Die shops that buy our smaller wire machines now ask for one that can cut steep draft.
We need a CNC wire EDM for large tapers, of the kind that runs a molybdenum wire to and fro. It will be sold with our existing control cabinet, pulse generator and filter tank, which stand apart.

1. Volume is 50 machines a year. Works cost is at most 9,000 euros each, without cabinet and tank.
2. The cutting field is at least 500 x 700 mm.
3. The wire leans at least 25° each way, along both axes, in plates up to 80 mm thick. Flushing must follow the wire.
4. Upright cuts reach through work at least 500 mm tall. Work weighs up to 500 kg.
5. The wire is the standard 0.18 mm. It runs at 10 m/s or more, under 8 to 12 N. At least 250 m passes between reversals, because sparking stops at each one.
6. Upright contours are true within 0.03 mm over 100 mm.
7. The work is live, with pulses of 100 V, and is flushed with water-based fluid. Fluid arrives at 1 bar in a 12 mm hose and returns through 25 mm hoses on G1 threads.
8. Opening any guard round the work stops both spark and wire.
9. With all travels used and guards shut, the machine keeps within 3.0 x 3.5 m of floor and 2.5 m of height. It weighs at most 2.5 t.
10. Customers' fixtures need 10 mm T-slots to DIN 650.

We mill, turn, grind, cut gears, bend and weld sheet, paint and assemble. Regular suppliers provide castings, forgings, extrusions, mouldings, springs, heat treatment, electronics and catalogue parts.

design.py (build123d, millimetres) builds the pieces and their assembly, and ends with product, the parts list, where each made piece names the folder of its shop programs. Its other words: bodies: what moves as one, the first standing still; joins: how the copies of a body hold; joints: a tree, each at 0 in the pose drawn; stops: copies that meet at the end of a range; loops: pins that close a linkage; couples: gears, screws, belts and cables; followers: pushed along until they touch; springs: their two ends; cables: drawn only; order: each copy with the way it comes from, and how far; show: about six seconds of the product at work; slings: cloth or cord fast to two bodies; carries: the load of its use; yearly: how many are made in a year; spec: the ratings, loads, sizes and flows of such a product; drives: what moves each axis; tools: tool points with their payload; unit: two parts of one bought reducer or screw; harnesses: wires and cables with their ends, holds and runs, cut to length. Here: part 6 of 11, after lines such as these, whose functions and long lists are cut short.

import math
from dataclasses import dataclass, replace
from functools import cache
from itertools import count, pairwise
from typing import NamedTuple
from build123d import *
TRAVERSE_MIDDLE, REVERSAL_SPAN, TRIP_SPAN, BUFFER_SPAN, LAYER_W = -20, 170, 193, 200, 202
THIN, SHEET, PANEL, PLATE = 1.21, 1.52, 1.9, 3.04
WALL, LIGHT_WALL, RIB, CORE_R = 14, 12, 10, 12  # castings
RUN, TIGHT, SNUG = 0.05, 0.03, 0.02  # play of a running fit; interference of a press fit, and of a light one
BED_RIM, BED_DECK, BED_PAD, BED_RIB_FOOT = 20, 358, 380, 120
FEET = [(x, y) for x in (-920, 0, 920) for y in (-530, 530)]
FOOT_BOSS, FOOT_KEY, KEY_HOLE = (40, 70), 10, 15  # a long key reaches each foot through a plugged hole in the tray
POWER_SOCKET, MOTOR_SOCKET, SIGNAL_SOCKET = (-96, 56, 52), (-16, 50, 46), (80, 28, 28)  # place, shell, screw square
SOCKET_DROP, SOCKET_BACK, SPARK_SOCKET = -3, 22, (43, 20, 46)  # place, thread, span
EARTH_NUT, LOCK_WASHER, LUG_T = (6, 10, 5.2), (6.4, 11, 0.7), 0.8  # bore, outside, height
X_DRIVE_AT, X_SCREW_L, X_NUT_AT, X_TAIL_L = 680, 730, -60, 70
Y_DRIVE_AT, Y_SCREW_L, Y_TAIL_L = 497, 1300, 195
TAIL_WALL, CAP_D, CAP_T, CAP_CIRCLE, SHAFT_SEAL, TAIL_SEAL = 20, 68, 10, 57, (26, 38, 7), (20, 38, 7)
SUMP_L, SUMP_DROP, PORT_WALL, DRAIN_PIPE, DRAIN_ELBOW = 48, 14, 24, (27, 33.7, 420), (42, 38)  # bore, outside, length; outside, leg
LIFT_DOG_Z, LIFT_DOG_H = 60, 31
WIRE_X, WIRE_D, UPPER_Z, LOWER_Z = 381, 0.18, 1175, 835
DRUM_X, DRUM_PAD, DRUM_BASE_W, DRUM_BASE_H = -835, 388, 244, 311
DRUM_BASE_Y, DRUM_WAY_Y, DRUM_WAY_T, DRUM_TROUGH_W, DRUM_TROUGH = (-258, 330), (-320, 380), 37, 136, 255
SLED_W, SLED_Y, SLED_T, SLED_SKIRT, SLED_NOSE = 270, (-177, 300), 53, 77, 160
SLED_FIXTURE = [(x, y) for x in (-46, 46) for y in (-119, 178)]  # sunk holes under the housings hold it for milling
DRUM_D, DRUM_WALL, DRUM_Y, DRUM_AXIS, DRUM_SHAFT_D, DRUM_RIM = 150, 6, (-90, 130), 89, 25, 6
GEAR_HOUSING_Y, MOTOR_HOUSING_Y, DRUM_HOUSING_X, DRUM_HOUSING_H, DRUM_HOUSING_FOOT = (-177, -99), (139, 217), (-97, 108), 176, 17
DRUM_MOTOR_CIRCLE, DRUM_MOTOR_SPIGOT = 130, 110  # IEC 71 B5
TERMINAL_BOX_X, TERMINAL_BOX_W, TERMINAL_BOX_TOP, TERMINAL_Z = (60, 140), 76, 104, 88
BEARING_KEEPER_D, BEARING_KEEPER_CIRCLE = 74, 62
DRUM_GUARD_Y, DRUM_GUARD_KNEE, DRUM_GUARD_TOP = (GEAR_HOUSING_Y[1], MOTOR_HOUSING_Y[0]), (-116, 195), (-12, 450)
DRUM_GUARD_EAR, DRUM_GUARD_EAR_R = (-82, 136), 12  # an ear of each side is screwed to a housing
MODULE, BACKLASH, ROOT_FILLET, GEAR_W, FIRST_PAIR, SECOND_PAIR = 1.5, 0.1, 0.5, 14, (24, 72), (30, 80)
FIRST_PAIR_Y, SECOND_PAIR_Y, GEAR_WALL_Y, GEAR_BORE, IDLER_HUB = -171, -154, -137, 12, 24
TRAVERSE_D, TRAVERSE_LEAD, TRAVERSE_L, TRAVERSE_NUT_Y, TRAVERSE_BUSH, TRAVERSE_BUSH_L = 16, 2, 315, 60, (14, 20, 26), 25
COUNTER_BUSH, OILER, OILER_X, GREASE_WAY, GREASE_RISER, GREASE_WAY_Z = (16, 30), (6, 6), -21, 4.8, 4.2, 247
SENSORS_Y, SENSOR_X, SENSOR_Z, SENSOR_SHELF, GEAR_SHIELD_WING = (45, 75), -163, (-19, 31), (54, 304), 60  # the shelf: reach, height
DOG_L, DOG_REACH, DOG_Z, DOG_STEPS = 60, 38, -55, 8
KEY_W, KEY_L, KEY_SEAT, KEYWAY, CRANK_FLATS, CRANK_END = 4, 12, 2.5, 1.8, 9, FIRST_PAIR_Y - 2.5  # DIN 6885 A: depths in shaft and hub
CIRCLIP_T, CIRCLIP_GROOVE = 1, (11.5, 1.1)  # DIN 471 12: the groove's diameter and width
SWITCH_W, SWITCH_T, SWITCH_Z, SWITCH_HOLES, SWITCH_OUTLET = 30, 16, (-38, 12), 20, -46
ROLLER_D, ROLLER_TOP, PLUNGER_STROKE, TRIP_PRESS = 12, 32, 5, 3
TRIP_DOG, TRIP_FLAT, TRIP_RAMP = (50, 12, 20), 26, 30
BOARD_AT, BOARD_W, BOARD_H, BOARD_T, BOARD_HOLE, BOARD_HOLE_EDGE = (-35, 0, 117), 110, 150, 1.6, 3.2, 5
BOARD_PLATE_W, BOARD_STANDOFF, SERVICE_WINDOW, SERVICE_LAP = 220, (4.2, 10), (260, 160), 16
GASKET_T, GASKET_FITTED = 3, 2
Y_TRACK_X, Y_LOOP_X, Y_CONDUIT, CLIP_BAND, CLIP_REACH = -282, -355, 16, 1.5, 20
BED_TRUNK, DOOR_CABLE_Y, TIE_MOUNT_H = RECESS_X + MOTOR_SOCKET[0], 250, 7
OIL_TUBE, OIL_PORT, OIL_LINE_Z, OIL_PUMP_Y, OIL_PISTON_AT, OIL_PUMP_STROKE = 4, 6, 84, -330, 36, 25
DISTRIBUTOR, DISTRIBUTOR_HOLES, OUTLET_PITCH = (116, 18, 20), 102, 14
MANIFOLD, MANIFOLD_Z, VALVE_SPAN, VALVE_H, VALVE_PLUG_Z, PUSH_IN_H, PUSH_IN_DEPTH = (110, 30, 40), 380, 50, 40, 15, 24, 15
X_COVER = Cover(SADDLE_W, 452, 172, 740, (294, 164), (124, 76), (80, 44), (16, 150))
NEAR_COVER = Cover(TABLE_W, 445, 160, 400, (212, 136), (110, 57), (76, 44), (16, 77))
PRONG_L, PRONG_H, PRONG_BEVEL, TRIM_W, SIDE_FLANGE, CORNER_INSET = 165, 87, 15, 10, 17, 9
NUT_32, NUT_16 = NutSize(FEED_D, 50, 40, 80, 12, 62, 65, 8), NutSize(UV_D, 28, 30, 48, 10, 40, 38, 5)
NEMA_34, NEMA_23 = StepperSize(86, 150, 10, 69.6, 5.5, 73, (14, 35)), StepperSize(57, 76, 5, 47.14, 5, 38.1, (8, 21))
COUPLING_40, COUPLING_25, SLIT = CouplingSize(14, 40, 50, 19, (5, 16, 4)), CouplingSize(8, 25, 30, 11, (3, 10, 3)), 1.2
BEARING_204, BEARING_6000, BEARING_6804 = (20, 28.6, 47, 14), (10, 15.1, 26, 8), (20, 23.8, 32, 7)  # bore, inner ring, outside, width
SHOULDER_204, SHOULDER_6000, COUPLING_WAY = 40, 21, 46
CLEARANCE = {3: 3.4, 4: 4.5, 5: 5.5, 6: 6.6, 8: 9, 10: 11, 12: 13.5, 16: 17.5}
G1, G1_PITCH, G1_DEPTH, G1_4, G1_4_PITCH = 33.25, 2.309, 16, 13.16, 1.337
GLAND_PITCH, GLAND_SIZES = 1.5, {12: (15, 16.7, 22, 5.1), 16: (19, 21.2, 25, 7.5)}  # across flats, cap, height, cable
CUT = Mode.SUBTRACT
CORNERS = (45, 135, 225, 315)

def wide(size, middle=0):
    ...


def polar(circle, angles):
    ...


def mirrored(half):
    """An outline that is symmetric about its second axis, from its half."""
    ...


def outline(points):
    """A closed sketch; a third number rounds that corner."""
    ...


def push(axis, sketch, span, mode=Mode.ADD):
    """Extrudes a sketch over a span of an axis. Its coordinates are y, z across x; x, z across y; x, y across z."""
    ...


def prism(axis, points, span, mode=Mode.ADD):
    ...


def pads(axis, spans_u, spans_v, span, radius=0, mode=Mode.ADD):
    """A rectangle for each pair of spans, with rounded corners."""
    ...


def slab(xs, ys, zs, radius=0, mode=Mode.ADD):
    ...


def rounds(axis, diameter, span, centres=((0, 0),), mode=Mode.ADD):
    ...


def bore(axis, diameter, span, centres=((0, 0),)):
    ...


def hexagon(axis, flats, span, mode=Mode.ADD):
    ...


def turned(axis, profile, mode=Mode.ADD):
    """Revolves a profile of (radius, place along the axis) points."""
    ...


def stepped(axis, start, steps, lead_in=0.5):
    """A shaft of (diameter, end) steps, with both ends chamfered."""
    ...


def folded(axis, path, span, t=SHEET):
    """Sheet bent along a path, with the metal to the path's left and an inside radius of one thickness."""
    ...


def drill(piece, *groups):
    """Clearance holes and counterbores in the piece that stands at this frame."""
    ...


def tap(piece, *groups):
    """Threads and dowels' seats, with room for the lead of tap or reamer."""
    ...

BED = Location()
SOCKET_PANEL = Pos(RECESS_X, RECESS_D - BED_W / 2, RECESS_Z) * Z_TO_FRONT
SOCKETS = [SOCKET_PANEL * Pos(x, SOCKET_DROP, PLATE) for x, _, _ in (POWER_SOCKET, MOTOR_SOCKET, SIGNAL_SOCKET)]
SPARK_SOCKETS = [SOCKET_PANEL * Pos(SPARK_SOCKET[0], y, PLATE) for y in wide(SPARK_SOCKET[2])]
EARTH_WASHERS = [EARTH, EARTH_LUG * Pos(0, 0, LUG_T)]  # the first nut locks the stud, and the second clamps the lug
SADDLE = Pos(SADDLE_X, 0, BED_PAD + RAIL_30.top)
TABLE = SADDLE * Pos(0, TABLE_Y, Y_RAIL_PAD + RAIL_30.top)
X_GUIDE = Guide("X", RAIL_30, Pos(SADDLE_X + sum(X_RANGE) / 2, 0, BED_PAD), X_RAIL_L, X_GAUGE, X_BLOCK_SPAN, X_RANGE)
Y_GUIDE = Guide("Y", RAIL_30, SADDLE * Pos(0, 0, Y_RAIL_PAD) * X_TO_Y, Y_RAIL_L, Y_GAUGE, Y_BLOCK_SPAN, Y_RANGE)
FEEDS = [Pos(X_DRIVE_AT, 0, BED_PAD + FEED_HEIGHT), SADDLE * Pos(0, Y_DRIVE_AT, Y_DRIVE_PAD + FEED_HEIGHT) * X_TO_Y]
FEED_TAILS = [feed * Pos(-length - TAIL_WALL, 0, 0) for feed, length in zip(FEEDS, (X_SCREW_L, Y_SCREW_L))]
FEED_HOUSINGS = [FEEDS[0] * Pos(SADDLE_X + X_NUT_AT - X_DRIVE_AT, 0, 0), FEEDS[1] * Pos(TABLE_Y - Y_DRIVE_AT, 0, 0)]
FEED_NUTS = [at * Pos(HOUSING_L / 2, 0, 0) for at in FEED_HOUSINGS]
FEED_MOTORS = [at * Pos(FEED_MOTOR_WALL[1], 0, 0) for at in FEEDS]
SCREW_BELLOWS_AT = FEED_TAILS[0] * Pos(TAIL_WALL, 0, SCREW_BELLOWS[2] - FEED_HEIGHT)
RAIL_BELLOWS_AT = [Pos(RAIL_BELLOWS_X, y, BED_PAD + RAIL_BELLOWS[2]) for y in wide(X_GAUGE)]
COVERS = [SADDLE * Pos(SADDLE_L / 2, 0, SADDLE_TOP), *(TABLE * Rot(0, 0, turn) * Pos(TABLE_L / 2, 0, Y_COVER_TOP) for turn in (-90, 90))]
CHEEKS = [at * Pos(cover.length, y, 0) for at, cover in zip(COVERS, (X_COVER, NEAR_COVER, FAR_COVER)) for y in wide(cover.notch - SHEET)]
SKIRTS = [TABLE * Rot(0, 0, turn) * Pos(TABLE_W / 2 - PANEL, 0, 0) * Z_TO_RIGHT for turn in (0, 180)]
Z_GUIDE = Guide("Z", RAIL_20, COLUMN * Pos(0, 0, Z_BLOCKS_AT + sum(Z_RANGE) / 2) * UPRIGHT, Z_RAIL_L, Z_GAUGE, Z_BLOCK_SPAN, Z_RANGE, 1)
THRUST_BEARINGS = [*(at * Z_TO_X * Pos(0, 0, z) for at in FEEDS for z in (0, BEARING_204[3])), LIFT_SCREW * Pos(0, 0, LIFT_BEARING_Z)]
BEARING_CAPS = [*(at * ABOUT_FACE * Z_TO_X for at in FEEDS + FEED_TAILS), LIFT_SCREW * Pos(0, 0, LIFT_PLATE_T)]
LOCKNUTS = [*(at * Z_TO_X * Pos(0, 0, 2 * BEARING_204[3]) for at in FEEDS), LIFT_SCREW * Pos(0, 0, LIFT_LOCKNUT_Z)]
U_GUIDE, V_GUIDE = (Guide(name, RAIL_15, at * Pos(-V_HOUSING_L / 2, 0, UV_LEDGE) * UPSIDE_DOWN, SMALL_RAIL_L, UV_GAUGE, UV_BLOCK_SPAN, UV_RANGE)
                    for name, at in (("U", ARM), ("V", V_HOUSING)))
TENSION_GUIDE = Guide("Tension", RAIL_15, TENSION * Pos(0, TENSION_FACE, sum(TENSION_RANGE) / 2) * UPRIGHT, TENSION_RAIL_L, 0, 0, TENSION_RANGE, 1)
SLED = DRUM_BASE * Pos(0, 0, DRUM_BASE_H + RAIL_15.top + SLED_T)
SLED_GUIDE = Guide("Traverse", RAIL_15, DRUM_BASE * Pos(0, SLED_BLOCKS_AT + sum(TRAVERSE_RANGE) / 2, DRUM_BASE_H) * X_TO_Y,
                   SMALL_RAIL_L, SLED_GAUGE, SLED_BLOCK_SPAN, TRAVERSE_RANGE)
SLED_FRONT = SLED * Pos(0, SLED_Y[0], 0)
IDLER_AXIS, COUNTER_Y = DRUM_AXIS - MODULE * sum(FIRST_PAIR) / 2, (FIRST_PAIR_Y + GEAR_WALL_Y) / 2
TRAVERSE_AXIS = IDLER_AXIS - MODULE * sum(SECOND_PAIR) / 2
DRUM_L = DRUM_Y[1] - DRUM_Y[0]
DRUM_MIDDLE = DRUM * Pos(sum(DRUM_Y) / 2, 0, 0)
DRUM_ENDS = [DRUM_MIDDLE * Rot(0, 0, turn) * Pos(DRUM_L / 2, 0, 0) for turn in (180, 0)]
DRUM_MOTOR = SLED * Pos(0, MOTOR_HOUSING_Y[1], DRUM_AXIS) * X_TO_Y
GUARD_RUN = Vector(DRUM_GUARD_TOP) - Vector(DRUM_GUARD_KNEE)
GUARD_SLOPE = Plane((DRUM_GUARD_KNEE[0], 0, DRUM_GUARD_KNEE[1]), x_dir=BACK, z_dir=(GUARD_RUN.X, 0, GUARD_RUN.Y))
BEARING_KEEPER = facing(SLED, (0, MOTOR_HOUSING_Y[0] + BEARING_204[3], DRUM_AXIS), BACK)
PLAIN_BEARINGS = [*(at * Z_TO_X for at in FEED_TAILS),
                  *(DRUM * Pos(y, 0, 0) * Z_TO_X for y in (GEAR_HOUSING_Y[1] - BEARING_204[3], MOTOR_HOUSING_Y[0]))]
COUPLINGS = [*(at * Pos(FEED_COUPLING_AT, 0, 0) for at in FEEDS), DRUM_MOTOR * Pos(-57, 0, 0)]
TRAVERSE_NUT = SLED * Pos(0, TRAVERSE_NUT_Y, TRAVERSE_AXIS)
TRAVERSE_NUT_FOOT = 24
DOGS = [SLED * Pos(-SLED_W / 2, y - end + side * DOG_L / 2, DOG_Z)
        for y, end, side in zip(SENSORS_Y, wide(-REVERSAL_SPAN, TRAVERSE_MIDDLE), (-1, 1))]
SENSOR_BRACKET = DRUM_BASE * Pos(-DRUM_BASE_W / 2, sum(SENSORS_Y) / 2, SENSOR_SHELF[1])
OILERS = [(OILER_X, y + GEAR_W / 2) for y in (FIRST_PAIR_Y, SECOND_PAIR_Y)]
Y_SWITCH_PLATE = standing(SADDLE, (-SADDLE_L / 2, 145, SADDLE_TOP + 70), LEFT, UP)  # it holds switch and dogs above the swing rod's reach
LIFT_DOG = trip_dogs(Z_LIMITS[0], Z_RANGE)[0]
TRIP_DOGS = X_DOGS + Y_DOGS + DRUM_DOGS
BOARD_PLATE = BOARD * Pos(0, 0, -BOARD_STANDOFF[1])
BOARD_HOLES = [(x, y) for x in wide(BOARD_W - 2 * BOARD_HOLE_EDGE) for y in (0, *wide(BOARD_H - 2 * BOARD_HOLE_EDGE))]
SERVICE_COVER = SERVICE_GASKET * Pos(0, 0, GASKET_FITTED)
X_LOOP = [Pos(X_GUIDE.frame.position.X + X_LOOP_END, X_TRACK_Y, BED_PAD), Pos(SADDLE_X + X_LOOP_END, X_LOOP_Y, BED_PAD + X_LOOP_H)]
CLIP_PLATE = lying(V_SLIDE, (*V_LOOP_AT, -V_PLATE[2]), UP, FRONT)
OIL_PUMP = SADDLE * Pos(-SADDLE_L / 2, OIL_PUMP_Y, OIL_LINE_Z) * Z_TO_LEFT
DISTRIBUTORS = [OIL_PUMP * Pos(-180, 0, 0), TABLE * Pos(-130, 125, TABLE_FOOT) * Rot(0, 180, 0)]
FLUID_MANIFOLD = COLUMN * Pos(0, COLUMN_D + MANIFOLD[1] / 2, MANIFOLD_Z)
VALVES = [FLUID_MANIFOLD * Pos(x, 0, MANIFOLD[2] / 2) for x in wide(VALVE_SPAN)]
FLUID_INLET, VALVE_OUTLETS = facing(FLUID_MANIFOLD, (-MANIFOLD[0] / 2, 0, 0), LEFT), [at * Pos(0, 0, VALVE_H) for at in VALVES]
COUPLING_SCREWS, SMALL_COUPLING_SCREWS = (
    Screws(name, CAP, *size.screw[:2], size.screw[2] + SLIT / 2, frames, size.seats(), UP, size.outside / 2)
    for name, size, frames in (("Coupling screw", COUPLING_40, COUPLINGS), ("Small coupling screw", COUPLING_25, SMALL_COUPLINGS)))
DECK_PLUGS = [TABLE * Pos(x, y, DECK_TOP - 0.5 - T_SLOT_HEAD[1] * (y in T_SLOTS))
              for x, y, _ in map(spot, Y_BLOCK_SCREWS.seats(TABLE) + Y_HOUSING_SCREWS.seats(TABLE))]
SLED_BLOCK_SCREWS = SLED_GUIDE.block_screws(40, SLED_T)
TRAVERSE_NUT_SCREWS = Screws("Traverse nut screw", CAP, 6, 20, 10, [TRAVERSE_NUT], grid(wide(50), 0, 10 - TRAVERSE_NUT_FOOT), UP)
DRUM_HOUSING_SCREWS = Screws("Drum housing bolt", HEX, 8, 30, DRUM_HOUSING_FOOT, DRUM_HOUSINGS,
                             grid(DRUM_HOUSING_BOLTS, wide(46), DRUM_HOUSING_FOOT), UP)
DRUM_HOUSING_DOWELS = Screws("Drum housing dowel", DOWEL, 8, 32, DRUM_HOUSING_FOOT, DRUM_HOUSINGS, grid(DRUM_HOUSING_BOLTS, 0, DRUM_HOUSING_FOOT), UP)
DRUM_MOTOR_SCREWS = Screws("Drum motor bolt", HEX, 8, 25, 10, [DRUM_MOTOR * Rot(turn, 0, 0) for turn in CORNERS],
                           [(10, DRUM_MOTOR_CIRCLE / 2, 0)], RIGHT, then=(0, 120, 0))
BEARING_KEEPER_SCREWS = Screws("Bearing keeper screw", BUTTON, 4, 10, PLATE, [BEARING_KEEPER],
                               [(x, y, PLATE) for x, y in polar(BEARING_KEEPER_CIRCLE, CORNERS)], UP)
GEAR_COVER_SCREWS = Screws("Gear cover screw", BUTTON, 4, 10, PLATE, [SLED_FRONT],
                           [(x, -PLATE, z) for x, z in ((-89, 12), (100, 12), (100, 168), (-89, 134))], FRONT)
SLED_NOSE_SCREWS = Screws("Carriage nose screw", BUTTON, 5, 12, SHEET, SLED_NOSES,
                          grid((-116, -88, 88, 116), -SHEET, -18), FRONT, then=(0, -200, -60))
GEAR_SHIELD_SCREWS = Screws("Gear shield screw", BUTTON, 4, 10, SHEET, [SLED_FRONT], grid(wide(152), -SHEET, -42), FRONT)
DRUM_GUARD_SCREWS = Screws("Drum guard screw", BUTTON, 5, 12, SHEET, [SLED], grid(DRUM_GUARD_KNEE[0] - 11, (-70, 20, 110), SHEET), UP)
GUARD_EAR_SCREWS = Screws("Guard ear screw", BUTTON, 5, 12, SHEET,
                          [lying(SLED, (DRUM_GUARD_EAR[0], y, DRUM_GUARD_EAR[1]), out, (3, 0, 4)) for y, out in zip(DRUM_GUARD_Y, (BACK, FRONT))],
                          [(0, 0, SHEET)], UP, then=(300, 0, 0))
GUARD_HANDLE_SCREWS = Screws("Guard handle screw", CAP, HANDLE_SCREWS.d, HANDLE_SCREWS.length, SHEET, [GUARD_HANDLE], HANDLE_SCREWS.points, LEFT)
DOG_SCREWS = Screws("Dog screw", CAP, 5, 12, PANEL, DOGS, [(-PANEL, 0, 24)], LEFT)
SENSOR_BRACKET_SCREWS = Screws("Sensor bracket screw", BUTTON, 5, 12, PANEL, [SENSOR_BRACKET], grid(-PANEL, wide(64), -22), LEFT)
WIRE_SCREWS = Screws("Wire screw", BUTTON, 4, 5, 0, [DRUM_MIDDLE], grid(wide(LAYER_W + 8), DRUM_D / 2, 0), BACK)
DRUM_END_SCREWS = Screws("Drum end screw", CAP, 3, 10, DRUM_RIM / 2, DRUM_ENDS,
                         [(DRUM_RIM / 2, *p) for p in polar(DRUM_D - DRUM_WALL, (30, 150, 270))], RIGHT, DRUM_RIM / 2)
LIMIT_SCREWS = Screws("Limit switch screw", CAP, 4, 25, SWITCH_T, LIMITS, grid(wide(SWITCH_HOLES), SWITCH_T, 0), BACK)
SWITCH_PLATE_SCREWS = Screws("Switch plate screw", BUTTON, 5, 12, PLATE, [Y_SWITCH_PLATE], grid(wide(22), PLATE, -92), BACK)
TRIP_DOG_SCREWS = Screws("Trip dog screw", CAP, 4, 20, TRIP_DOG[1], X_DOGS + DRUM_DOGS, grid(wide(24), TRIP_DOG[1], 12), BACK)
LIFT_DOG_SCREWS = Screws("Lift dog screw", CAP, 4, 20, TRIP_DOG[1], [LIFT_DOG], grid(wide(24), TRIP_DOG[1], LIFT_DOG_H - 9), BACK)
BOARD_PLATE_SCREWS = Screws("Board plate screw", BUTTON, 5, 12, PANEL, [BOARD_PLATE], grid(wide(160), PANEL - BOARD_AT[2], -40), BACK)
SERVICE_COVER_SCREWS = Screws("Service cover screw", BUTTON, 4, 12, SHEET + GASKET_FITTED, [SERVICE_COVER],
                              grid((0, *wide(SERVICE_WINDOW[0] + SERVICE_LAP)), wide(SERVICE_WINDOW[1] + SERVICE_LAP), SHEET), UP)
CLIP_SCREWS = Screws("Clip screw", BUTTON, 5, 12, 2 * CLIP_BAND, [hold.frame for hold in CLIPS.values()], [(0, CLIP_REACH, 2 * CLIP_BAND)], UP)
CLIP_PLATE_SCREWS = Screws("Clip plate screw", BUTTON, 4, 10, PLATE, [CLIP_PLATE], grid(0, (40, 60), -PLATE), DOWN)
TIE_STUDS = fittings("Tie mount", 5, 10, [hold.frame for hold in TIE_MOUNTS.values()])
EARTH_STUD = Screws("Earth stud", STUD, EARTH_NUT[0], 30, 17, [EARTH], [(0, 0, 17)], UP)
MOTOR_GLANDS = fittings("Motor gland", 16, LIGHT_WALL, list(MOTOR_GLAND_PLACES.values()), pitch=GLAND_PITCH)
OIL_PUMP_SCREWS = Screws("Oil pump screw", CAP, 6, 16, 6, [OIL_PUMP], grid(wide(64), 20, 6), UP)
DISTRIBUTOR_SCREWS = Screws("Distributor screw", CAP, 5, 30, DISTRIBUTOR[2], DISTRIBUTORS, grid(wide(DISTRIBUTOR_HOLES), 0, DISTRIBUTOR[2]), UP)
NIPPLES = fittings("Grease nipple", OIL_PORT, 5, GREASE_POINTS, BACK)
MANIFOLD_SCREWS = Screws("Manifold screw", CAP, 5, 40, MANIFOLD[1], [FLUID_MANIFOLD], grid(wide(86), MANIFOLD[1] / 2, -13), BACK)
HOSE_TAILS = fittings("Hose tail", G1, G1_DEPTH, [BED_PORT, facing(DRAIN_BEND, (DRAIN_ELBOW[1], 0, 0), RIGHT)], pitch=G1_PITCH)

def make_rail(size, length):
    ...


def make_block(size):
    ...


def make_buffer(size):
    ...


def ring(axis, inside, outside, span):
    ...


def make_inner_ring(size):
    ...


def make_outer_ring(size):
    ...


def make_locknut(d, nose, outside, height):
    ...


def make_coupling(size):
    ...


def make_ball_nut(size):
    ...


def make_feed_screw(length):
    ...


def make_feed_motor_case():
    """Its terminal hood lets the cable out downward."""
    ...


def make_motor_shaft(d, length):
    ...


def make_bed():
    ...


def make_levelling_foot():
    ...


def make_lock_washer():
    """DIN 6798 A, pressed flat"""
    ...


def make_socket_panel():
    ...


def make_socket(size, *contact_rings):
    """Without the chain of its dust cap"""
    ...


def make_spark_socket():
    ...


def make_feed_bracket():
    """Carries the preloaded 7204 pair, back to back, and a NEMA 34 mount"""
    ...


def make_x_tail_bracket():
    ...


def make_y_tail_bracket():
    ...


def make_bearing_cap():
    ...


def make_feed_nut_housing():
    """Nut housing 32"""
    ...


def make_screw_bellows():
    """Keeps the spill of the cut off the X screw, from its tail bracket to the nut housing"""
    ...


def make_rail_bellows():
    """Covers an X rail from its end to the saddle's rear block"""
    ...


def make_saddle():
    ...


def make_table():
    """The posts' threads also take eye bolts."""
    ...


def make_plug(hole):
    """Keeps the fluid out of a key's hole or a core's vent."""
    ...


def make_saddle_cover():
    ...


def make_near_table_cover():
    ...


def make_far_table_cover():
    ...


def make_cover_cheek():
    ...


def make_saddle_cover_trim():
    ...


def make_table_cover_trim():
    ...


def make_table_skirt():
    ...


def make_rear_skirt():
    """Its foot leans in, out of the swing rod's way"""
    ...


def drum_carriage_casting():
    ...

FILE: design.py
def make_drum_carriage():
    """A row of threads lets the slotted reversal dogs be set to a layer of any length."""
    step = (DOGS[1].position.Y - DOGS[0].position.Y) / DOG_STEPS
    dog_row = replace(DOG_SCREWS, frames=[DOGS[0] * Pos(0, k * step, 0) for k in range(DOG_STEPS + 1)])
    with BuildPart() as part:
        add(drum_carriage_casting())
        bore("y", TRAVERSE_BUSH[1], (GEAR_WALL_Y, GEAR_WALL_Y + TRAVERSE_BUSH_L), [(0, TRAVERSE_AXIS)])
        bore("z", CLEARANCE[6], (-SLED_T, 0), SLED_FIXTURE)
        drill(SLED, SLED_BLOCK_SCREWS)
        tap(SLED, DRUM_HOUSING_SCREWS, DRUM_HOUSING_DOWELS, SLED_NOSE_SCREWS, GEAR_SHIELD_SCREWS, DRUM_GUARD_SCREWS, dog_row, TRIP_DOG_SCREWS)
    return part.part


def make_gear_shield():
    """Closes the gear room under the nose. It reaches down into the base's trough, with a wing on each side of the gear."""
    half, foot, bend = DRUM_TROUGH_W / 2 - 2, DRUM_PAD + DRUM_TROUGH + 4 - SLED.position.Z, 2 * SHEET
    with BuildPart() as part:
        folded("z", mirrored([(-half, GEAR_SHIELD_WING), (-half, -SHEET)]), (foot, -SLED_T - bend))
        prism("y", mirrored([(half - bend, foot), (half - bend, -SLED_T), (half + 18, -SLED_T, 3), (half + 18, -33, 3), (half + 6, -33, 2),
                             (half + 6, -4, 2)]), (-SHEET, 0))
        drill(SLED_FRONT, GEAR_SHIELD_SCREWS)
    return part.part


@cache
def make_carriage_nose():
    half, bend = SLED_W / 2, 2 * SHEET
    with BuildPart() as part:
        folded("y", [(half, -SLED_SKIRT), (half, 0), (-half, 0), (-half, -SLED_SKIRT)], (bend - SLED_NOSE, -bend))
        folded("x", [(-20, 0), (-SLED_NOSE, 0), (-SLED_NOSE, -48)], wide(SLED_W - 2 * bend))
        for side in (-1, 1):
            folded("x", [(0, -30), (0, 0), (-20, 0)], (side * (DRUM_TROUGH_W / 2 + 8), side * (half - bend)))
            slab((side * half, side * (half - SHEET)), (-SLED_NOSE, -0.5), (-SLED_SKIRT, -bend))
        prism("x", [(-SLED_NOSE, -48), (-SLED_NOSE, -SLED_SKIRT), (20 - SLED_NOSE, -SLED_SKIRT)], wide(SLED_W), CUT)
        drill(SLED_FRONT, SLED_NOSE_SCREWS)
    return part.part


def drum_housing_line():
    rear, front = DRUM_HOUSING_X
    return [(rear, 0), (front, 0), (front, DRUM_HOUSING_H, 4), (rear + 61, DRUM_HOUSING_H, 4), (rear, DRUM_HOUSING_H - 34, 4)]


def drum_housing(span):
    (rear, front), foot = DRUM_HOUSING_X, DRUM_HOUSING_FOOT
    prism("y", [(rear, foot, 7), (rear - 25, foot), (rear - 25, 0), (front + 25, 0), (front + 25, foot), (front, foot, 7), *drum_housing_line()[2:]],
          span)
    drill(SLED, DRUM_HOUSING_SCREWS, DRUM_HOUSING_DOWELS)
    tap(SLED, GUARD_EAR_SCREWS)


def make_gear_housing():
    (rear, front), inner = DRUM_HOUSING_X, GEAR_HOUSING_Y[1]
    with BuildPart() as part:
        drum_housing(GEAR_HOUSING_Y)
        # Gear room, housing seat 6204 and the countershaft's thread
        prism("y", [(rear + 16, 0), (front - 16, 0), (front - 16, DRUM_HOUSING_H - 16, 12), (rear + 65, DRUM_HOUSING_H - 16, 12),
                    (rear + 16, DRUM_HOUSING_H - 46, 12)],
              (GEAR_HOUSING_Y[0], GEAR_WALL_Y), CUT)
        bore("y", BEARING_204[2], (inner - BEARING_204[3], inner), [(0, DRUM_AXIS)])
        bore("y", SHOULDER_204, GEAR_HOUSING_Y, [(0, DRUM_AXIS)])
        bore("y", 10, (GEAR_WALL_Y, GEAR_WALL_Y + 16), [(0, IDLER_AXIS)])
        bore("z", OILER[0], (DRUM_HOUSING_H - 20, DRUM_HOUSING_H), OILERS)  # an oiler over each pair of gears
        tap(SLED, GEAR_COVER_SCREWS)
    return part.part


def make_motor_housing():
    """Housing seat 6204, IEC 71 B5 bell, and holes for the coupling's key"""
    inner, outer = MOTOR_HOUSING_Y
    with BuildPart() as part:
        drum_housing(MOTOR_HOUSING_Y)
        bore("y", BEARING_204[2], MOTOR_HOUSING_Y, [(0, DRUM_AXIS)])
        bore("y", DRUM_MOTOR_SPIGOT, (inner + BEARING_204[3], outer), [(0, DRUM_AXIS)])
        bore("y", BEARING_KEEPER_SCREWS.d, MOTOR_HOUSING_Y, [(seat.position.X, seat.position.Z) for seat in BEARING_KEEPER_SCREWS.seats(SLED)])
        bore("z", 10.5, (DRUM_AXIS, DRUM_HOUSING_H), [(seat.position.X, seat.position.Y) for seat in COUPLING_SCREWS.seats(SLED)[-2:]])
        tap(SLED, DRUM_MOTOR_SCREWS)
    return part.part


def make_gear_cover():
    with BuildPart() as part:
        prism("y", drum_housing_line(), (-PLATE, 0))
        bore("y", 24, (-PLATE, 0), [(0, DRUM_AXIS)])  # for the winding crank
        drill(SLED_FRONT, GEAR_COVER_SCREWS)
    return part.part


def drum_guard_foot():
    """The upright wall behind the drum, with sides that close up to the housings."""
    (wall, knee), (near, far), edge, bend = DRUM_GUARD_KNEE, DRUM_GUARD_Y, DRUM_HOUSING_X[0], 2 * SHEET
    with BuildPart() as part:
        folded("z", [(edge, far), (wall, far), (wall, near), (edge, near)], (0, knee))
        prism("y", [(wall, 2 * bend), (edge, 2 * bend, 3), (edge, knee - 3 * bend), (wall + 2 * bend, knee - bend), (wall, knee - bend)],
              DRUM_GUARD_Y, Mode.INTERSECT)
    return part.part


def make_drum_guard():
    """A sloping back with two sides; the near side is cut away for threading."""
    knee, top = Vector(DRUM_GUARD_KNEE), Vector(DRUM_GUARD_TOP)
    (near, far), bend, foot = DRUM_GUARD_Y, 2 * SHEET, DRUM_HOUSING_H + 2
    with BuildPart() as part:
        channel = [(near, -140), (near, 0, bend), (far, 0, bend), (far, -140), (far - SHEET, -140), (far - SHEET, -SHEET, SHEET),
                   (near + SHEET, -SHEET, SHEET), (near + SHEET, -140)]
        extrude(GUARD_SLOPE.offset(bend) * outline(channel), GUARD_RUN.length - bend)
        for span, reach in (((near, near + bend), -42), ((far - bend, far), 10)):
            prism("y", [(knee.X, foot), (reach, foot), (top.X + 22, top.Y - 12), (top.X + 22, top.Y), (200, top.Y), (200, 0), (knee.X, 0)], span, CUT)
        (back, front), low = wide(2 * DRUM_GUARD_EAR_R, DRUM_GUARD_EAR[0]), DRUM_GUARD_EAR[1] - DRUM_GUARD_EAR_R
        for span in ((near, near + SHEET), (far - SHEET, far)):
            prism("y", [(back, knee.Y), (back, low, 4), (front, low, 4), (-42, foot)], span)
        add(drum_guard_foot())
        folded("y", [DRUM_GUARD_TOP, DRUM_GUARD_KNEE, (knee.X, SHEET), (knee.X - 18, SHEET)], (near + bend, far - bend))
        drill(SLED, DRUM_GUARD_SCREWS, GUARD_EAR_SCREWS, GUARD_HANDLE_SCREWS)
    return part.part


def make_drum():
    with BuildPart() as part:
        rounds("x", DRUM_D, wide(DRUM_L))
        bore("x", DRUM_D - 2 * DRUM_WALL, wide(DRUM_L))
        tap(DRUM_MIDDLE, WIRE_SCREWS, DRUM_END_SCREWS)
    return part.part


@cache
def make_drum_end():
    """Insulates the drum from its shaft."""
    with BuildPart() as part:
        stepped("x", -10, [(DRUM_D - 2 * DRUM_WALL + 2 * TIGHT, 0), (DRUM_D + 12, DRUM_RIM)], 1)
        bore("x", DRUM_SHAFT_D, (-10, DRUM_RIM))
        drill(DRUM_ENDS[1], DRUM_END_SCREWS)
    return part.part


def make_wire_layer():
    return ring("x", DRUM_D, DRUM_D + 2 * WIRE_D, wide(LAYER_W))


def key_shape(middle, mode=Mode.ADD):
    """A parallel key as it lies in a keyed shaft 12."""
    with BuildSketch() as sketch:
        with Locations((middle, 0)):
            SlotOverall(KEY_L, KEY_W)
    push("y", sketch.sketch, wide(KEY_W, (GEAR_BORE + KEY_W) / 2 - KEY_SEAT), mode)


@cache
def make_key():
    with BuildPart() as part:
        key_shape(GEAR_W / 2)
    return part.part


def circlip_groove(face):
    """Before a gear's face"""
    root, width = CIRCLIP_GROOVE[0] / 2, CIRCLIP_GROOVE[1]
    revolve(outline([(face - width, root), (face, root), (face, GEAR_BORE), (face - width, GEAR_BORE)]), Axis.X, mode=CUT)


@cache
def make_circlip():
    lugs, span = [(-7.6, z) for z in wide(4.4)], (-CIRCLIP_T, 0)
    with BuildPart() as part:
        rounds("x", 14.6, span, [(0.25, 0)])
        rounds("x", 3.2, span, lugs)
        bore("x", CIRCLIP_GROOVE[0], span)
        bore("x", 1.7, span, lugs)
        slab(span, (-GEAR_BORE, 0), wide(1.4), mode=CUT)
    return part.part


def make_drum_shaft():
    near, far, width = GEAR_HOUSING_Y[1], MOTOR_HOUSING_Y[0], BEARING_204[3]
    with BuildPart() as part:
        stepped("x", FIRST_PAIR_Y - 8, [(GEAR_BORE + TIGHT, FIRST_PAIR_Y + GEAR_W), (18, near - width), (BEARING_204[0], near),
                                        (DRUM_SHAFT_D + 2 * TIGHT, far), (BEARING_204[0], far + width), (14, far + 44)])
        pads("x", [wide(GEAR_BORE + 1)], [wide(4, z) for z in wide(CRANK_FLATS + 4)], (FIRST_PAIR_Y - 8, CRANK_END),
             mode=CUT)  # flats for the winding crank
        key_shape(FIRST_PAIR_Y + GEAR_W / 2, CUT)
        circlip_groove(FIRST_PAIR_Y)
    return part.part


def make_bearing_keeper():
    """Stops the outer ring of the drum's far bearing"""
    with BuildPart() as part:
        rounds("z", BEARING_KEEPER_D, (0, PLATE))
        bore("z", SHOULDER_204, (0, PLATE))
        drill(BEARING_KEEPER, BEARING_KEEPER_SCREWS)
    return part.part


def make_drum_motor_case():
    """IEC 71 B5 motor"""
    spigot = (DRUM_MOTOR_SPIGOT - RUN) / 2
    with BuildPart() as part:
        turned("x", [(0, -3.5), (spigot, -3.5), (spigot, 0), (80, 0), (80, 10), (48, 10), (48, 44), (62, 44), (62, 160),
                     (69, 160), (69, 215, 12), (0, 215)])
        with BuildSketch(Plane.YZ.offset(48)):
            with PolarLocations(64, 24):
                Rectangle(10, 3)
        extrude(amount=112)
        slab(TERMINAL_BOX_X, wide(TERMINAL_BOX_W), (55, TERMINAL_BOX_TOP), 6)
        slab((TERMINAL_BOX_X[0] + 4, TERMINAL_BOX_X[1] - MOTOR_GLANDS.length), wide(TERMINAL_BOX_W - 8), wide(26, TERMINAL_Z), 3, CUT)
        tap(DRUM_MOTOR, MOTOR_GLANDS)
        bore("x", 14 + RUN, (-4, 40))
        bore("x", 10, (0, 10), polar(DRUM_MOTOR_CIRCLE, CORNERS))
    return part.part


def gear_teeth(teeth, span):
    """Involute spur teeth of 20 degrees about x, with one tooth on +y."""
    pitch, pressure = MODULE * teeth / 2, math.radians(20)
    base, root, tip = pitch * math.cos(pressure), pitch - 1.25 * MODULE, pitch + MODULE

    def flank(radius, tooth, side):
        roll = math.acos(min(base / radius, 1))
        half = (math.pi * MODULE / 2 - BACKLASH) / (2 * pitch) + math.tan(pressure) - pressure - math.tan(roll) + roll
        return polar(2 * radius, [360 * tooth / teeth + side * math.degrees(half)])[0]

    edges = []
    for k in range(teeth):
        edges += [Edge.make_three_point_arc(*(flank(r, k, -1) for r in (root, pitch, tip))), Edge.make_line(flank(tip, k, -1), flank(tip, k, 1)),
                  Edge.make_three_point_arc(*(flank(r, k, 1) for r in (tip, pitch, root))), Edge.make_line(flank(root, k, 1), flank(root, k + 1, -1))]
    profile = Face(Wire(edges))
    push("x", profile.fillet_2d(ROOT_FILLET, [corner for corner in profile.vertices() if Vector(corner).length < pitch]), span)


def keyed_gear(teeth):
    """Keyed hub 12"""
    with BuildPart() as part:
        gear_teeth(teeth, (0, GEAR_W))
        bore("x", GEAR_BORE, (0, GEAR_W))
        slab((0, GEAR_W), (0, GEAR_BORE / 2 + KEYWAY), wide(KEY_W), mode=CUT)
    return part.part


def make_drum_pinion():
    return keyed_gear(FIRST_PAIR[0])


def make_traverse_gear():
    return keyed_gear(SECOND_PAIR[1])


def make_counter_gear():
    with BuildPart() as part:
        gear_teeth(FIRST_PAIR[1], (0, GEAR_W))
        rounds("x", IDLER_HUB + 12, (0, SECOND_PAIR_Y - FIRST_PAIR_Y))
        fillet(part.faces().filter_by(Plane.YZ).sort_by(Axis.X)[1].inner_wires().edges(), 1)
        bore("x", IDLER_HUB, (0, SECOND_PAIR_Y - FIRST_PAIR_Y))
    return part.part


def make_counter_pinion():
    """Of bronze, with an oil-filled bush that runs on its hardened shoulder screw"""
    span = (FIRST_PAIR_Y - SECOND_PAIR_Y + 0.1, GEAR_WALL_Y - SECOND_PAIR_Y - 0.1)
    with BuildPart() as part:
        gear_teeth(SECOND_PAIR[0], (0, GEAR_W))
        stepped("x", span[0], [(IDLER_HUB + TIGHT, span[1])])
        bore("x", COUNTER_BUSH[0], span)
    return part.part


def make_counter_bush():
    return ring("x", GEAR_BORE, COUNTER_BUSH[0] + SNUG, wide(COUNTER_BUSH[1], COUNTER_Y))


def make_traverse_screw():
    """Tr16 x 2"""
    shoulder = GEAR_WALL_Y + TRAVERSE_BUSH_L + RUN
    with BuildPart() as part:
        stepped("x", SECOND_PAIR_Y - 3, [(GEAR_BORE + TIGHT, SECOND_PAIR_Y + GEAR_W), (TRAVERSE_BUSH[0] - RUN, shoulder), (20, shoulder + 6),
                                         (TRAVERSE_D, shoulder + 6 + TRAVERSE_L)])
        key_shape(SECOND_PAIR_Y + GEAR_W / 2, CUT)
        circlip_groove(SECOND_PAIR_Y)
    return part.part


def make_traverse_bush():
    with BuildPart() as part:
        stepped("x", SECOND_PAIR_Y + GEAR_W - GEAR_WALL_Y + RUN, [(TRAVERSE_BUSH[2], 0), (TRAVERSE_BUSH[1] + TIGHT, TRAVERSE_BUSH_L)], 0.3)
        bore("x", TRAVERSE_BUSH[0], (-5, TRAVERSE_BUSH_L))
    return part.part


def make_traverse_nut():
    foot = -TRAVERSE_NUT_FOOT
    with BuildPart() as part:
        prism("y", mirrored([(33, foot), (33, foot + TRAVERSE_NUT_SCREWS.grip), (16, foot + TRAVERSE_NUT_SCREWS.grip), (16, 16, 5)]), wide(36))
        bore("y", TRAVERSE_D, wide(36))
        bore("z", GREASE_RISER, (foot, 0))
        drill(TRAVERSE_NUT, TRAVERSE_NUT_SCREWS)
    return part.part


@cache
def make_reversal_dog():
    """Set along its slot to signal 16 before the end of the wire's layer"""
    with BuildPart() as part:
        folded("y", [(-DOG_REACH, 0), (0, 0), (0, 36)], wide(DOG_L), PANEL)
        with BuildSketch(Plane.YZ):
            with Locations(DOG_SCREWS.points[0][1:]):
                SlotOverall(DOG_L - 12, CLEARANCE[5])
        extrude(amount=-PANEL, mode=CUT)
    return part.part


def make_sensor_bracket():
    with BuildPart() as part:
        folded("y", [(0, -34), (0, 0), (-SENSOR_SHELF[0], 0)], wide(84), PANEL)
        bore("z", 12.4, (-PANEL, 0), [(SENSOR_X + DRUM_BASE_W / 2, y - sum(SENSORS_Y) / 2) for y in SENSORS_Y])
        drill(SENSOR_BRACKET, SENSOR_BRACKET_SCREWS)
    return part.part


@cache
def make_proximity_sensor():
    with BuildPart() as part:
        stepped("z", SENSOR_Z[0], [(12, SENSOR_Z[1])])
    return part.part


@cache
def make_nut(d, flats, height):
    with BuildPart() as part:
        hexagon("z", flats, (0, height))
        bore("z", d, (0, height))
    return part.part

# ---------------------------------------------------------------- Switches, relay board and cable ways

@cache
def make_limit_switch():
    middle = [(0, SWITCH_T / 2)]
    with BuildPart() as part:
        pads("y", [wide(SWITCH_W)], [SWITCH_Z], (0, SWITCH_T), 2)
        rounds("z", 12, (SWITCH_OUTLET, SWITCH_Z[1] + 2), middle)
        bore("z", 8 + RUN, (-PLUNGER_STROKE, ROLLER_TOP), middle)
        bore("y", 4.3, (0, SWITCH_T), [(x, 0) for x in wide(SWITCH_HOLES)])
    return part.part


@cache
def make_switch_plunger():
    axle = ROLLER_TOP - ROLLER_D / 2
    with BuildPart() as part:
        rounds("z", 8, (0, axle), [(0, SWITCH_T / 2)])
        rounds("y", ROLLER_D, wide(4, SWITCH_T / 2), [(0, axle)])
    return part.part


def make_switch_plate():
    with BuildPart() as part:
        pads("y", [wide(SWITCH_W + 8)], [(SWITCH_PLATE_SCREWS.points[0][2] - 12, 8)], (0, PLATE), 3)
        drill(Y_SWITCH_PLATE, SWITCH_PLATE_SCREWS)
        tap(Y_SWITCH_PLATE, LIMIT_SCREWS)
    return part.part


def dog(height):
    length, thickness = TRIP_DOG[:2]
    rise = (length - TRIP_FLAT) / 2 * math.tan(math.radians(TRIP_RAMP))
    prism("y", mirrored([(TRIP_FLAT / 2, 0), (length / 2, rise), (length / 2, height)]), (0, thickness))


@cache
def make_trip_dog():
    with BuildPart() as part:
        dog(TRIP_DOG[2])
        drill(TRIP_DOGS[0], TRIP_DOG_SCREWS)
    return part.part


def make_lift_dog():
    with BuildPart() as part:
        dog(LIFT_DOG_H)
        drill(LIFT_DOG, LIFT_DOG_SCREWS)
    return part.part


def make_relay_board():
    with BuildPart() as part:
        slab(wide(BOARD_W), wide(BOARD_H), (0, BOARD_T))
        bore("z", BOARD_HOLE, (0, BOARD_T), BOARD_HOLES)
    return part.part


def make_board_plate():
    """It stands on the bed, so that the board is wired before the drum base goes over it. Pairs of slots take cable ties."""
    floor = -BOARD_AT[2]
    with BuildPart() as part:
        folded("x", [(floor, -52), (floor, PANEL), (BOARD_H / 2 + 8, PANEL)][::-1], wide(BOARD_PLATE_W), PANEL)
        bore("z", BOARD_STANDOFF[0], (0, PANEL), BOARD_HOLES)
        pads("z", [wide(3, x + side) for x in wide(BOARD_PLATE_W - 24) for side in wide(9)], [wide(7, y) for y in (-85, 0)], (0, PANEL), 1, CUT)
        drill(BOARD_PLATE, BOARD_PLATE_SCREWS)
    return part.part


def make_service_cover():
    with BuildPart() as part:
        slab(*(wide(side + 2 * SERVICE_LAP) for side in SERVICE_WINDOW), (0, SHEET), 6)
        drill(SERVICE_COVER, SERVICE_COVER_SCREWS)
    return part.part


def make_service_gasket():
    """Closed-cell sponge, which keeps the drum's spray off the relay board."""
    with BuildPart() as part:
        slab(*(wide(side + 2 * (SERVICE_LAP - 1)) for side in SERVICE_WINDOW), (0, GASKET_T), 5)
        slab(*map(wide, SERVICE_WINDOW), (0, GASKET_T), CORE_R, CUT)
        bore("z", CLEARANCE[SERVICE_COVER_SCREWS.d] + 1, (0, GASKET_T), [point[:2] for point in SERVICE_COVER_SCREWS.points])
    return part.part


@cache
def make_gland(d):
    flats, cap, height, cable = GLAND_SIZES[d]
    with BuildPart() as part:
        turned("z", [(0, -8), (d / 2, -8), (d / 2, 0), (0.4 * flats, 3.5), (0.4 * flats, 5.5), (cap / 2, 5.5), (cap / 2, height - 6),
                     (0.4 * flats, height), (0, height)])
        hexagon("z", flats, (0, 3.5))
        bore("z", cable, (-8, height))
    return part.part


@cache
def make_clip(d):
    centre = [(0, d / 2 + CLIP_BAND)]
    with BuildPart() as part:
        rounds("x", d + 2 * CLIP_BAND, wide(15), centre)
        slab(wide(15), (0, CLIP_REACH + 7), (0, 2 * CLIP_BAND))
        bore("x", d, wide(15), centre)
        drill(X_LOOP[0], CLIP_SCREWS)
    return part.part


def make_clip_plate():
    with BuildPart() as part:
        slab(wide(20), (-6, 68), (-PLATE, 0), 4)
        drill(CLIP_PLATE, CLIP_PLATE_SCREWS)
        tap(CLIP_PLATE, CLIP_SCREWS)
    return part.part


@cache
def make_tie_mount():
    with BuildPart() as part:
        rounds("z", TIE_STUDS.d, (-TIE_STUDS.length, 0))
        slab(wide(13), wide(9), (0, TIE_MOUNT_H), 2)
        slab(wide(5.4), wide(9), (2.4, TIE_MOUNT_H - 2), mode=CUT)
    return part.part


# ---------------------------------------------------------------- Oil and fluid

def tube_sockets(axis, span, centres):
    """Push-in sockets for the oil tube, with their mouths at the span's end."""
    rounds(axis, OIL_TUBE + 5, span, centres)
    bore(axis, OIL_TUBE, span, centres)


def make_oil_pump():
    """Head with flange and outlet, over its reservoir."""
    with BuildPart() as part:
        pads("y", [wide(84)], [(0, 62)], wide(24), 5)
        pads("y", [wide(78)], [(3, 59)], (-95, 0), 8)
        slab(wide(80), (0, 28), (0, OIL_PUMP_SCREWS.grip), 4)
        rounds("y", 22, (0, 20), [(27, 44)])  # filler cap
        tube_sockets("x", (-42, -54), [(0, DISTRIBUTOR[2] / 2)])
        bore("y", 10 + RUN, (-50, 12), [(0, OIL_PISTON_AT)])
        drill(OIL_PUMP, OIL_PUMP_SCREWS)
    return part.part


def make_oil_pump_handle():
    with BuildPart() as part:
        rounds("y", 10, (-50, 40), [(0, OIL_PISTON_AT)])
        rounds("x", 14, wide(56), [(40, OIL_PISTON_AT)])
    return part.part


def outlet_places(outlets):
    return [(k - (outlets - 1) / 2) * OUTLET_PITCH for k in range(outlets)]


def make_distributor(outlets):
    length, width, height = DISTRIBUTOR
    with BuildPart() as part:
        slab(wide(length), wide(width), (0, height))
        tube_sockets("x", (length / 2, length / 2 + 12), [(0, height / 2)])
        tube_sockets("y", (-width / 2, -width / 2 - 16), [(x, height / 2) for x in outlet_places(outlets)])
        drill(DISTRIBUTORS[0], DISTRIBUTOR_SCREWS)
    return part.part


@cache
def make_grease_nipple():
    with BuildPart() as part:
        turned("z", [(0.8, -NIPPLES.length), (OIL_PORT / 2, -NIPPLES.length), (OIL_PORT / 2, 3), (2.2, 5.5), (3.25, 7.5), (2.2, 10), (0.8, 10)])
        hexagon("z", 7, (0, 3))
    return part.part


@cache
def make_oiler():
    """The oil can's spout pushes its sprung ball in."""
    diameter, length = OILER
    with BuildPart() as part:
        stepped("z", -length, [(diameter + SNUG, 0)], 0.3)
        for span in ((-length, -2), (-0.4, 0)):
            bore("z", diameter / 2, span)
    return part.part


def make_fluid_manifold():
    """One gallery with three G1/4 ports."""
    length, depth, height = MANIFOLD
    with BuildPart() as part:
        slab(wide(length), wide(depth), wide(height))
        with Locations(FLUID_MANIFOLD.inverse() * FLUID_INLET):
            CounterBoreHole(9 / 2, G1_4 / 2, 14, (length + VALVE_SPAN) / 2 + 6)
        with Locations(*(FLUID_MANIFOLD.inverse() * at for at in VALVES)):
            CounterBoreHole(7 / 2, G1_4 / 2, 14, height / 2)
        drill(FLUID_MANIFOLD, MANIFOLD_SCREWS)
    return part.part


@cache
def make_valve_body():
    with BuildPart() as part:
        stepped("z", -9, [(G1_4, 1)])
        hexagon("z", 21, (0, VALVE_H))
        with Locations((0, 0, VALVE_H)):
            CounterBoreHole(4, G1_4 / 2, 11)
        bore("y", 13 + RUN, (-7, 11), [(0, VALVE_PLUG_Z)])
    return part.part


@cache
def make_valve_plug():
    """As drawn it is open, with its lever along the flow."""
    with BuildPart() as part:
        stepped("y", RUN - 7, [(13, 19)])
        pads("y", [wide(7)], [(0, 26)], (12, 19), 3)
        bore("z", 8, wide(14))
    return part.part


@cache
def make_push_in_fitting(hose):
    with BuildPart() as part:
        stepped("z", -8, [(G1_4, 1), (hose + 7, PUSH_IN_H)])
        hexagon("z", 19, (0, 6))
        with Locations((0, 0, PUSH_IN_H)):
            CounterBoreHole(hose / 3, hose / 2, PUSH_IN_DEPTH)
    return part.part


def make_drain_pipe():
    """Takes the table's drain out past the bed at every place of Y, so that the tank's hose hangs free."""
    inside, outside, length = DRAIN_PIPE
    tip = length - G1_DEPTH
    with BuildPart() as part:
        stepped("z", -G1_DEPTH, [(G1, 4), (outside, tip - G1_DEPTH - 4), (G1, tip)])
        bore("z", inside, (-G1_DEPTH, tip))
    return part.part


def make_drain_elbow():
    outside, leg = DRAIN_ELBOW
    with BuildPart() as part:
        with BuildLine(Plane.XZ):
            FilletPolyline((0, -leg), (0, 0), (leg, 0), radius=outside / 2 + 1)
        with BuildSketch(Plane.XY.offset(-leg)):
            Circle(outside / 2)
            Circle(G1 / 2, mode=CUT)
        sweep()
    return part.part


@cache
def make_hose_tail():
    barbs = [point for z in (20, 29, 38) for point in ((12.5, z), (13.5, z))]
    with BuildPart() as part:
        turned("z", [(0, -HOSE_TAILS.length), (G1 / 2, -HOSE_TAILS.length), (G1 / 2, 0), (12.5, 0), *barbs, (12, 47), (0, 47)])
        hexagon("z", 36, (0, 9))
        bore("z", 20, (-HOSE_TAILS.length, 47))
    return part.part


# ---------------------------------------------------------------- Assembly

if __name__ == "__main__":
    assembly = Compound(children=[
        BED * make_bed(),  # Bed-1
        *[Pos(x, y, 0) * make_levelling_foot() for x, y in FEET],  # Levelling foot
        *[Pos(x, y, BED_DECK) * make_plug(KEY_HOLE) for x, y in FEET],  # Tray plug
        *EARTH_STUD.placed(),  # Earth stud
        *[at * make_lock_washer() for at in EARTH_WASHERS],  # Lock washer
        *[at * Pos(0, 0, LOCK_WASHER[2]) * make_nut(*EARTH_NUT) for at in EARTH_WASHERS],  # Earth nut
        SOCKET_PANEL * make_socket_panel(),  # Socket panel-1
        SOCKETS[0] * make_socket(POWER_SOCKET, (13, 3), (35, 9)),  # Power socket-1
        SOCKETS[1] * make_socket(MOTOR_SOCKET, (0, 1), (16, 6), (32, 12)),  # Motor socket-1
        SOCKETS[2] * make_socket(SIGNAL_SOCKET, (7, 5), (15, 11)),  # Signal socket-1
        *[at * make_spark_socket() for at in SPARK_SOCKETS],  # Spark socket
        *[at * Pos(0, 0, -PLATE - 5) * make_nut(SPARK_SOCKET[1], 25, 5) for at in SPARK_SOCKETS],  # Spark socket nut
        *[at * make_rail(X_GUIDE.size, X_GUIDE.length) for at in X_GUIDE.rails],  # X rail
        *[at * make_block(X_GUIDE.size) for at in X_GUIDE.blocks],  # X block
        *[at * make_buffer(X_GUIDE.size) for at in X_GUIDE.buffers.seats()],  # X buffer
        *X_GUIDE.screws.placed(),  # X rail screw
        *[at * make_rail(Y_GUIDE.size, Y_GUIDE.length) for at in Y_GUIDE.rails],  # Y rail
        *[at * make_block(Y_GUIDE.size) for at in Y_GUIDE.blocks],  # Y block
        *[at * make_buffer(Y_GUIDE.size) for at in Y_GUIDE.buffers.seats()],  # Y buffer
        *Y_GUIDE.screws.placed(),  # Y rail screw
        *[at * make_rail(Z_GUIDE.size, Z_GUIDE.length) for at in Z_GUIDE.rails],  # Z rail
        *[at * make_block(Z_GUIDE.size) for at in Z_GUIDE.blocks],  # Z block
        *[at * make_buffer(Z_GUIDE.size) for at in Z_GUIDE.buffers.seats()],  # Z buffer
        *Z_GUIDE.screws.placed(),  # Z rail screw
        *[at * make_rail(U_GUIDE.size, U_GUIDE.length) for at in U_GUIDE.rails],  # U rail
        *[at * make_block(U_GUIDE.size) for at in U_GUIDE.blocks],  # U block
        *[at * make_buffer(U_GUIDE.size) for at in U_GUIDE.buffers.seats()],  # U buffer
        *U_GUIDE.screws.placed(),  # U rail screw
        *[at * make_rail(V_GUIDE.size, V_GUIDE.length) for at in V_GUIDE.rails],  # V rail
        *[at * make_block(V_GUIDE.size) for at in V_GUIDE.blocks],  # V block
        *[at * make_buffer(V_GUIDE.size) for at in V_GUIDE.buffers.seats()],  # V buffer
        *V_GUIDE.screws.placed(),  # V rail screw
        *[at * make_rail(TENSION_GUIDE.size, TENSION_GUIDE.length) for at in TENSION_GUIDE.rails],  # Tension rail
        *[at * make_block(TENSION_GUIDE.size) for at in TENSION_GUIDE.blocks],  # Tension block
        *[at * make_buffer(TENSION_GUIDE.size) for at in TENSION_GUIDE.buffers.seats()],  # Tension buffer
        *TENSION_GUIDE.screws.placed(),  # Tension rail screw
        *[at * make_rail(SLED_GUIDE.size, SLED_GUIDE.length) for at in SLED_GUIDE.rails],  # Traverse rail
        *[at * make_block(SLED_GUIDE.size) for at in SLED_GUIDE.blocks],  # Traverse block
        *[at * make_buffer(SLED_GUIDE.size) for at in SLED_GUIDE.buffers.seats()],  # Traverse buffer
        *SLED_GUIDE.screws.placed(),  # Traverse rail screw
        *[at * make_feed_bracket() for at in FEEDS],  # Feed bracket
        FEED_TAILS[0] * make_x_tail_bracket(),  # X tail bracket-1
        FEED_TAILS[1] * make_y_tail_bracket(),  # Y tail bracket-1
        FEEDS[0] * make_feed_screw(X_SCREW_L),  # X ball screw-1
        FEEDS[1] * make_feed_screw(Y_SCREW_L),  # Y ball screw-1
        FEED_NUTS[0] * make_ball_nut(NUT_32),  # X ball nut-1
        FEED_NUTS[1] * make_ball_nut(NUT_32),  # Y ball nut-1
        *[at * make_feed_nut_housing() for at in FEED_HOUSINGS],  # Feed nut housing
        *[at * make_inner_ring(BEARING_204) for at in THRUST_BEARINGS],  # Thrust bearing inner
        *[at * make_outer_ring(BEARING_204) for at in THRUST_BEARINGS],  # Thrust bearing outer
        *[at * make_inner_ring(BEARING_204) for at in PLAIN_BEARINGS],  # Ball bearing inner
        *[at * make_outer_ring(BEARING_204) for at in PLAIN_BEARINGS],  # Ball bearing outer
        *[at * make_bearing_cap() for at in BEARING_CAPS],  # Bearing cap
        *[at * ring("z", *SHAFT_SEAL[:2], (2, 2 + SHAFT_SEAL[2])) for at in BEARING_CAPS[:2]],  # Shaft seal
        *[at * ring("z", *TAIL_SEAL[:2], (2, 2 + TAIL_SEAL[2])) for at in BEARING_CAPS[2:4]],  # Tail seal
        SCREW_BELLOWS_AT * make_screw_bellows(),  # Screw bellows-1
        *[at * make_rail_bellows() for at in RAIL_BELLOWS_AT],  # Rail bellows
        *[at * make_locknut(20, 27, 32, 13) for at in LOCKNUTS],  # Locknut
        *[at * make_coupling(COUPLING_40) for at in COUPLINGS],  # Coupling
        *[at * make_feed_motor_case() for at in FEED_MOTORS],  # Feed motor case
        *[at * make_motor_shaft(*NEMA_34.shaft) for at in FEED_MOTORS],  # Feed motor shaft
        SADDLE * make_saddle(),  # Saddle-1
        TABLE * make_table(),  # Table-1
        *[at * make_plug(KEY_HOLE) for at in DECK_PLUGS],  # Deck plug
        COVERS[0] * make_saddle_cover(),  # Saddle cover-1
        COVERS[1] * make_near_table_cover(),  # Near table cover-1
        COVERS[2] * make_far_table_cover(),  # Far table cover-1
        *[at * make_cover_cheek() for at in CHEEKS],  # Cover cheek
        COVERS[0] * Pos(X_COVER.length - PRONG_L, 0, 0) * make_saddle_cover_trim(),  # Saddle cover trim-1
        COVERS[1] * Pos(NEAR_COVER.length - PRONG_L, 0, 0) * make_table_cover_trim(),  # Table cover trim-1
        SKIRTS[0] * make_table_skirt(),  # Table skirt-1
        SKIRTS[1] * make_rear_skirt(),  # Rear skirt-1
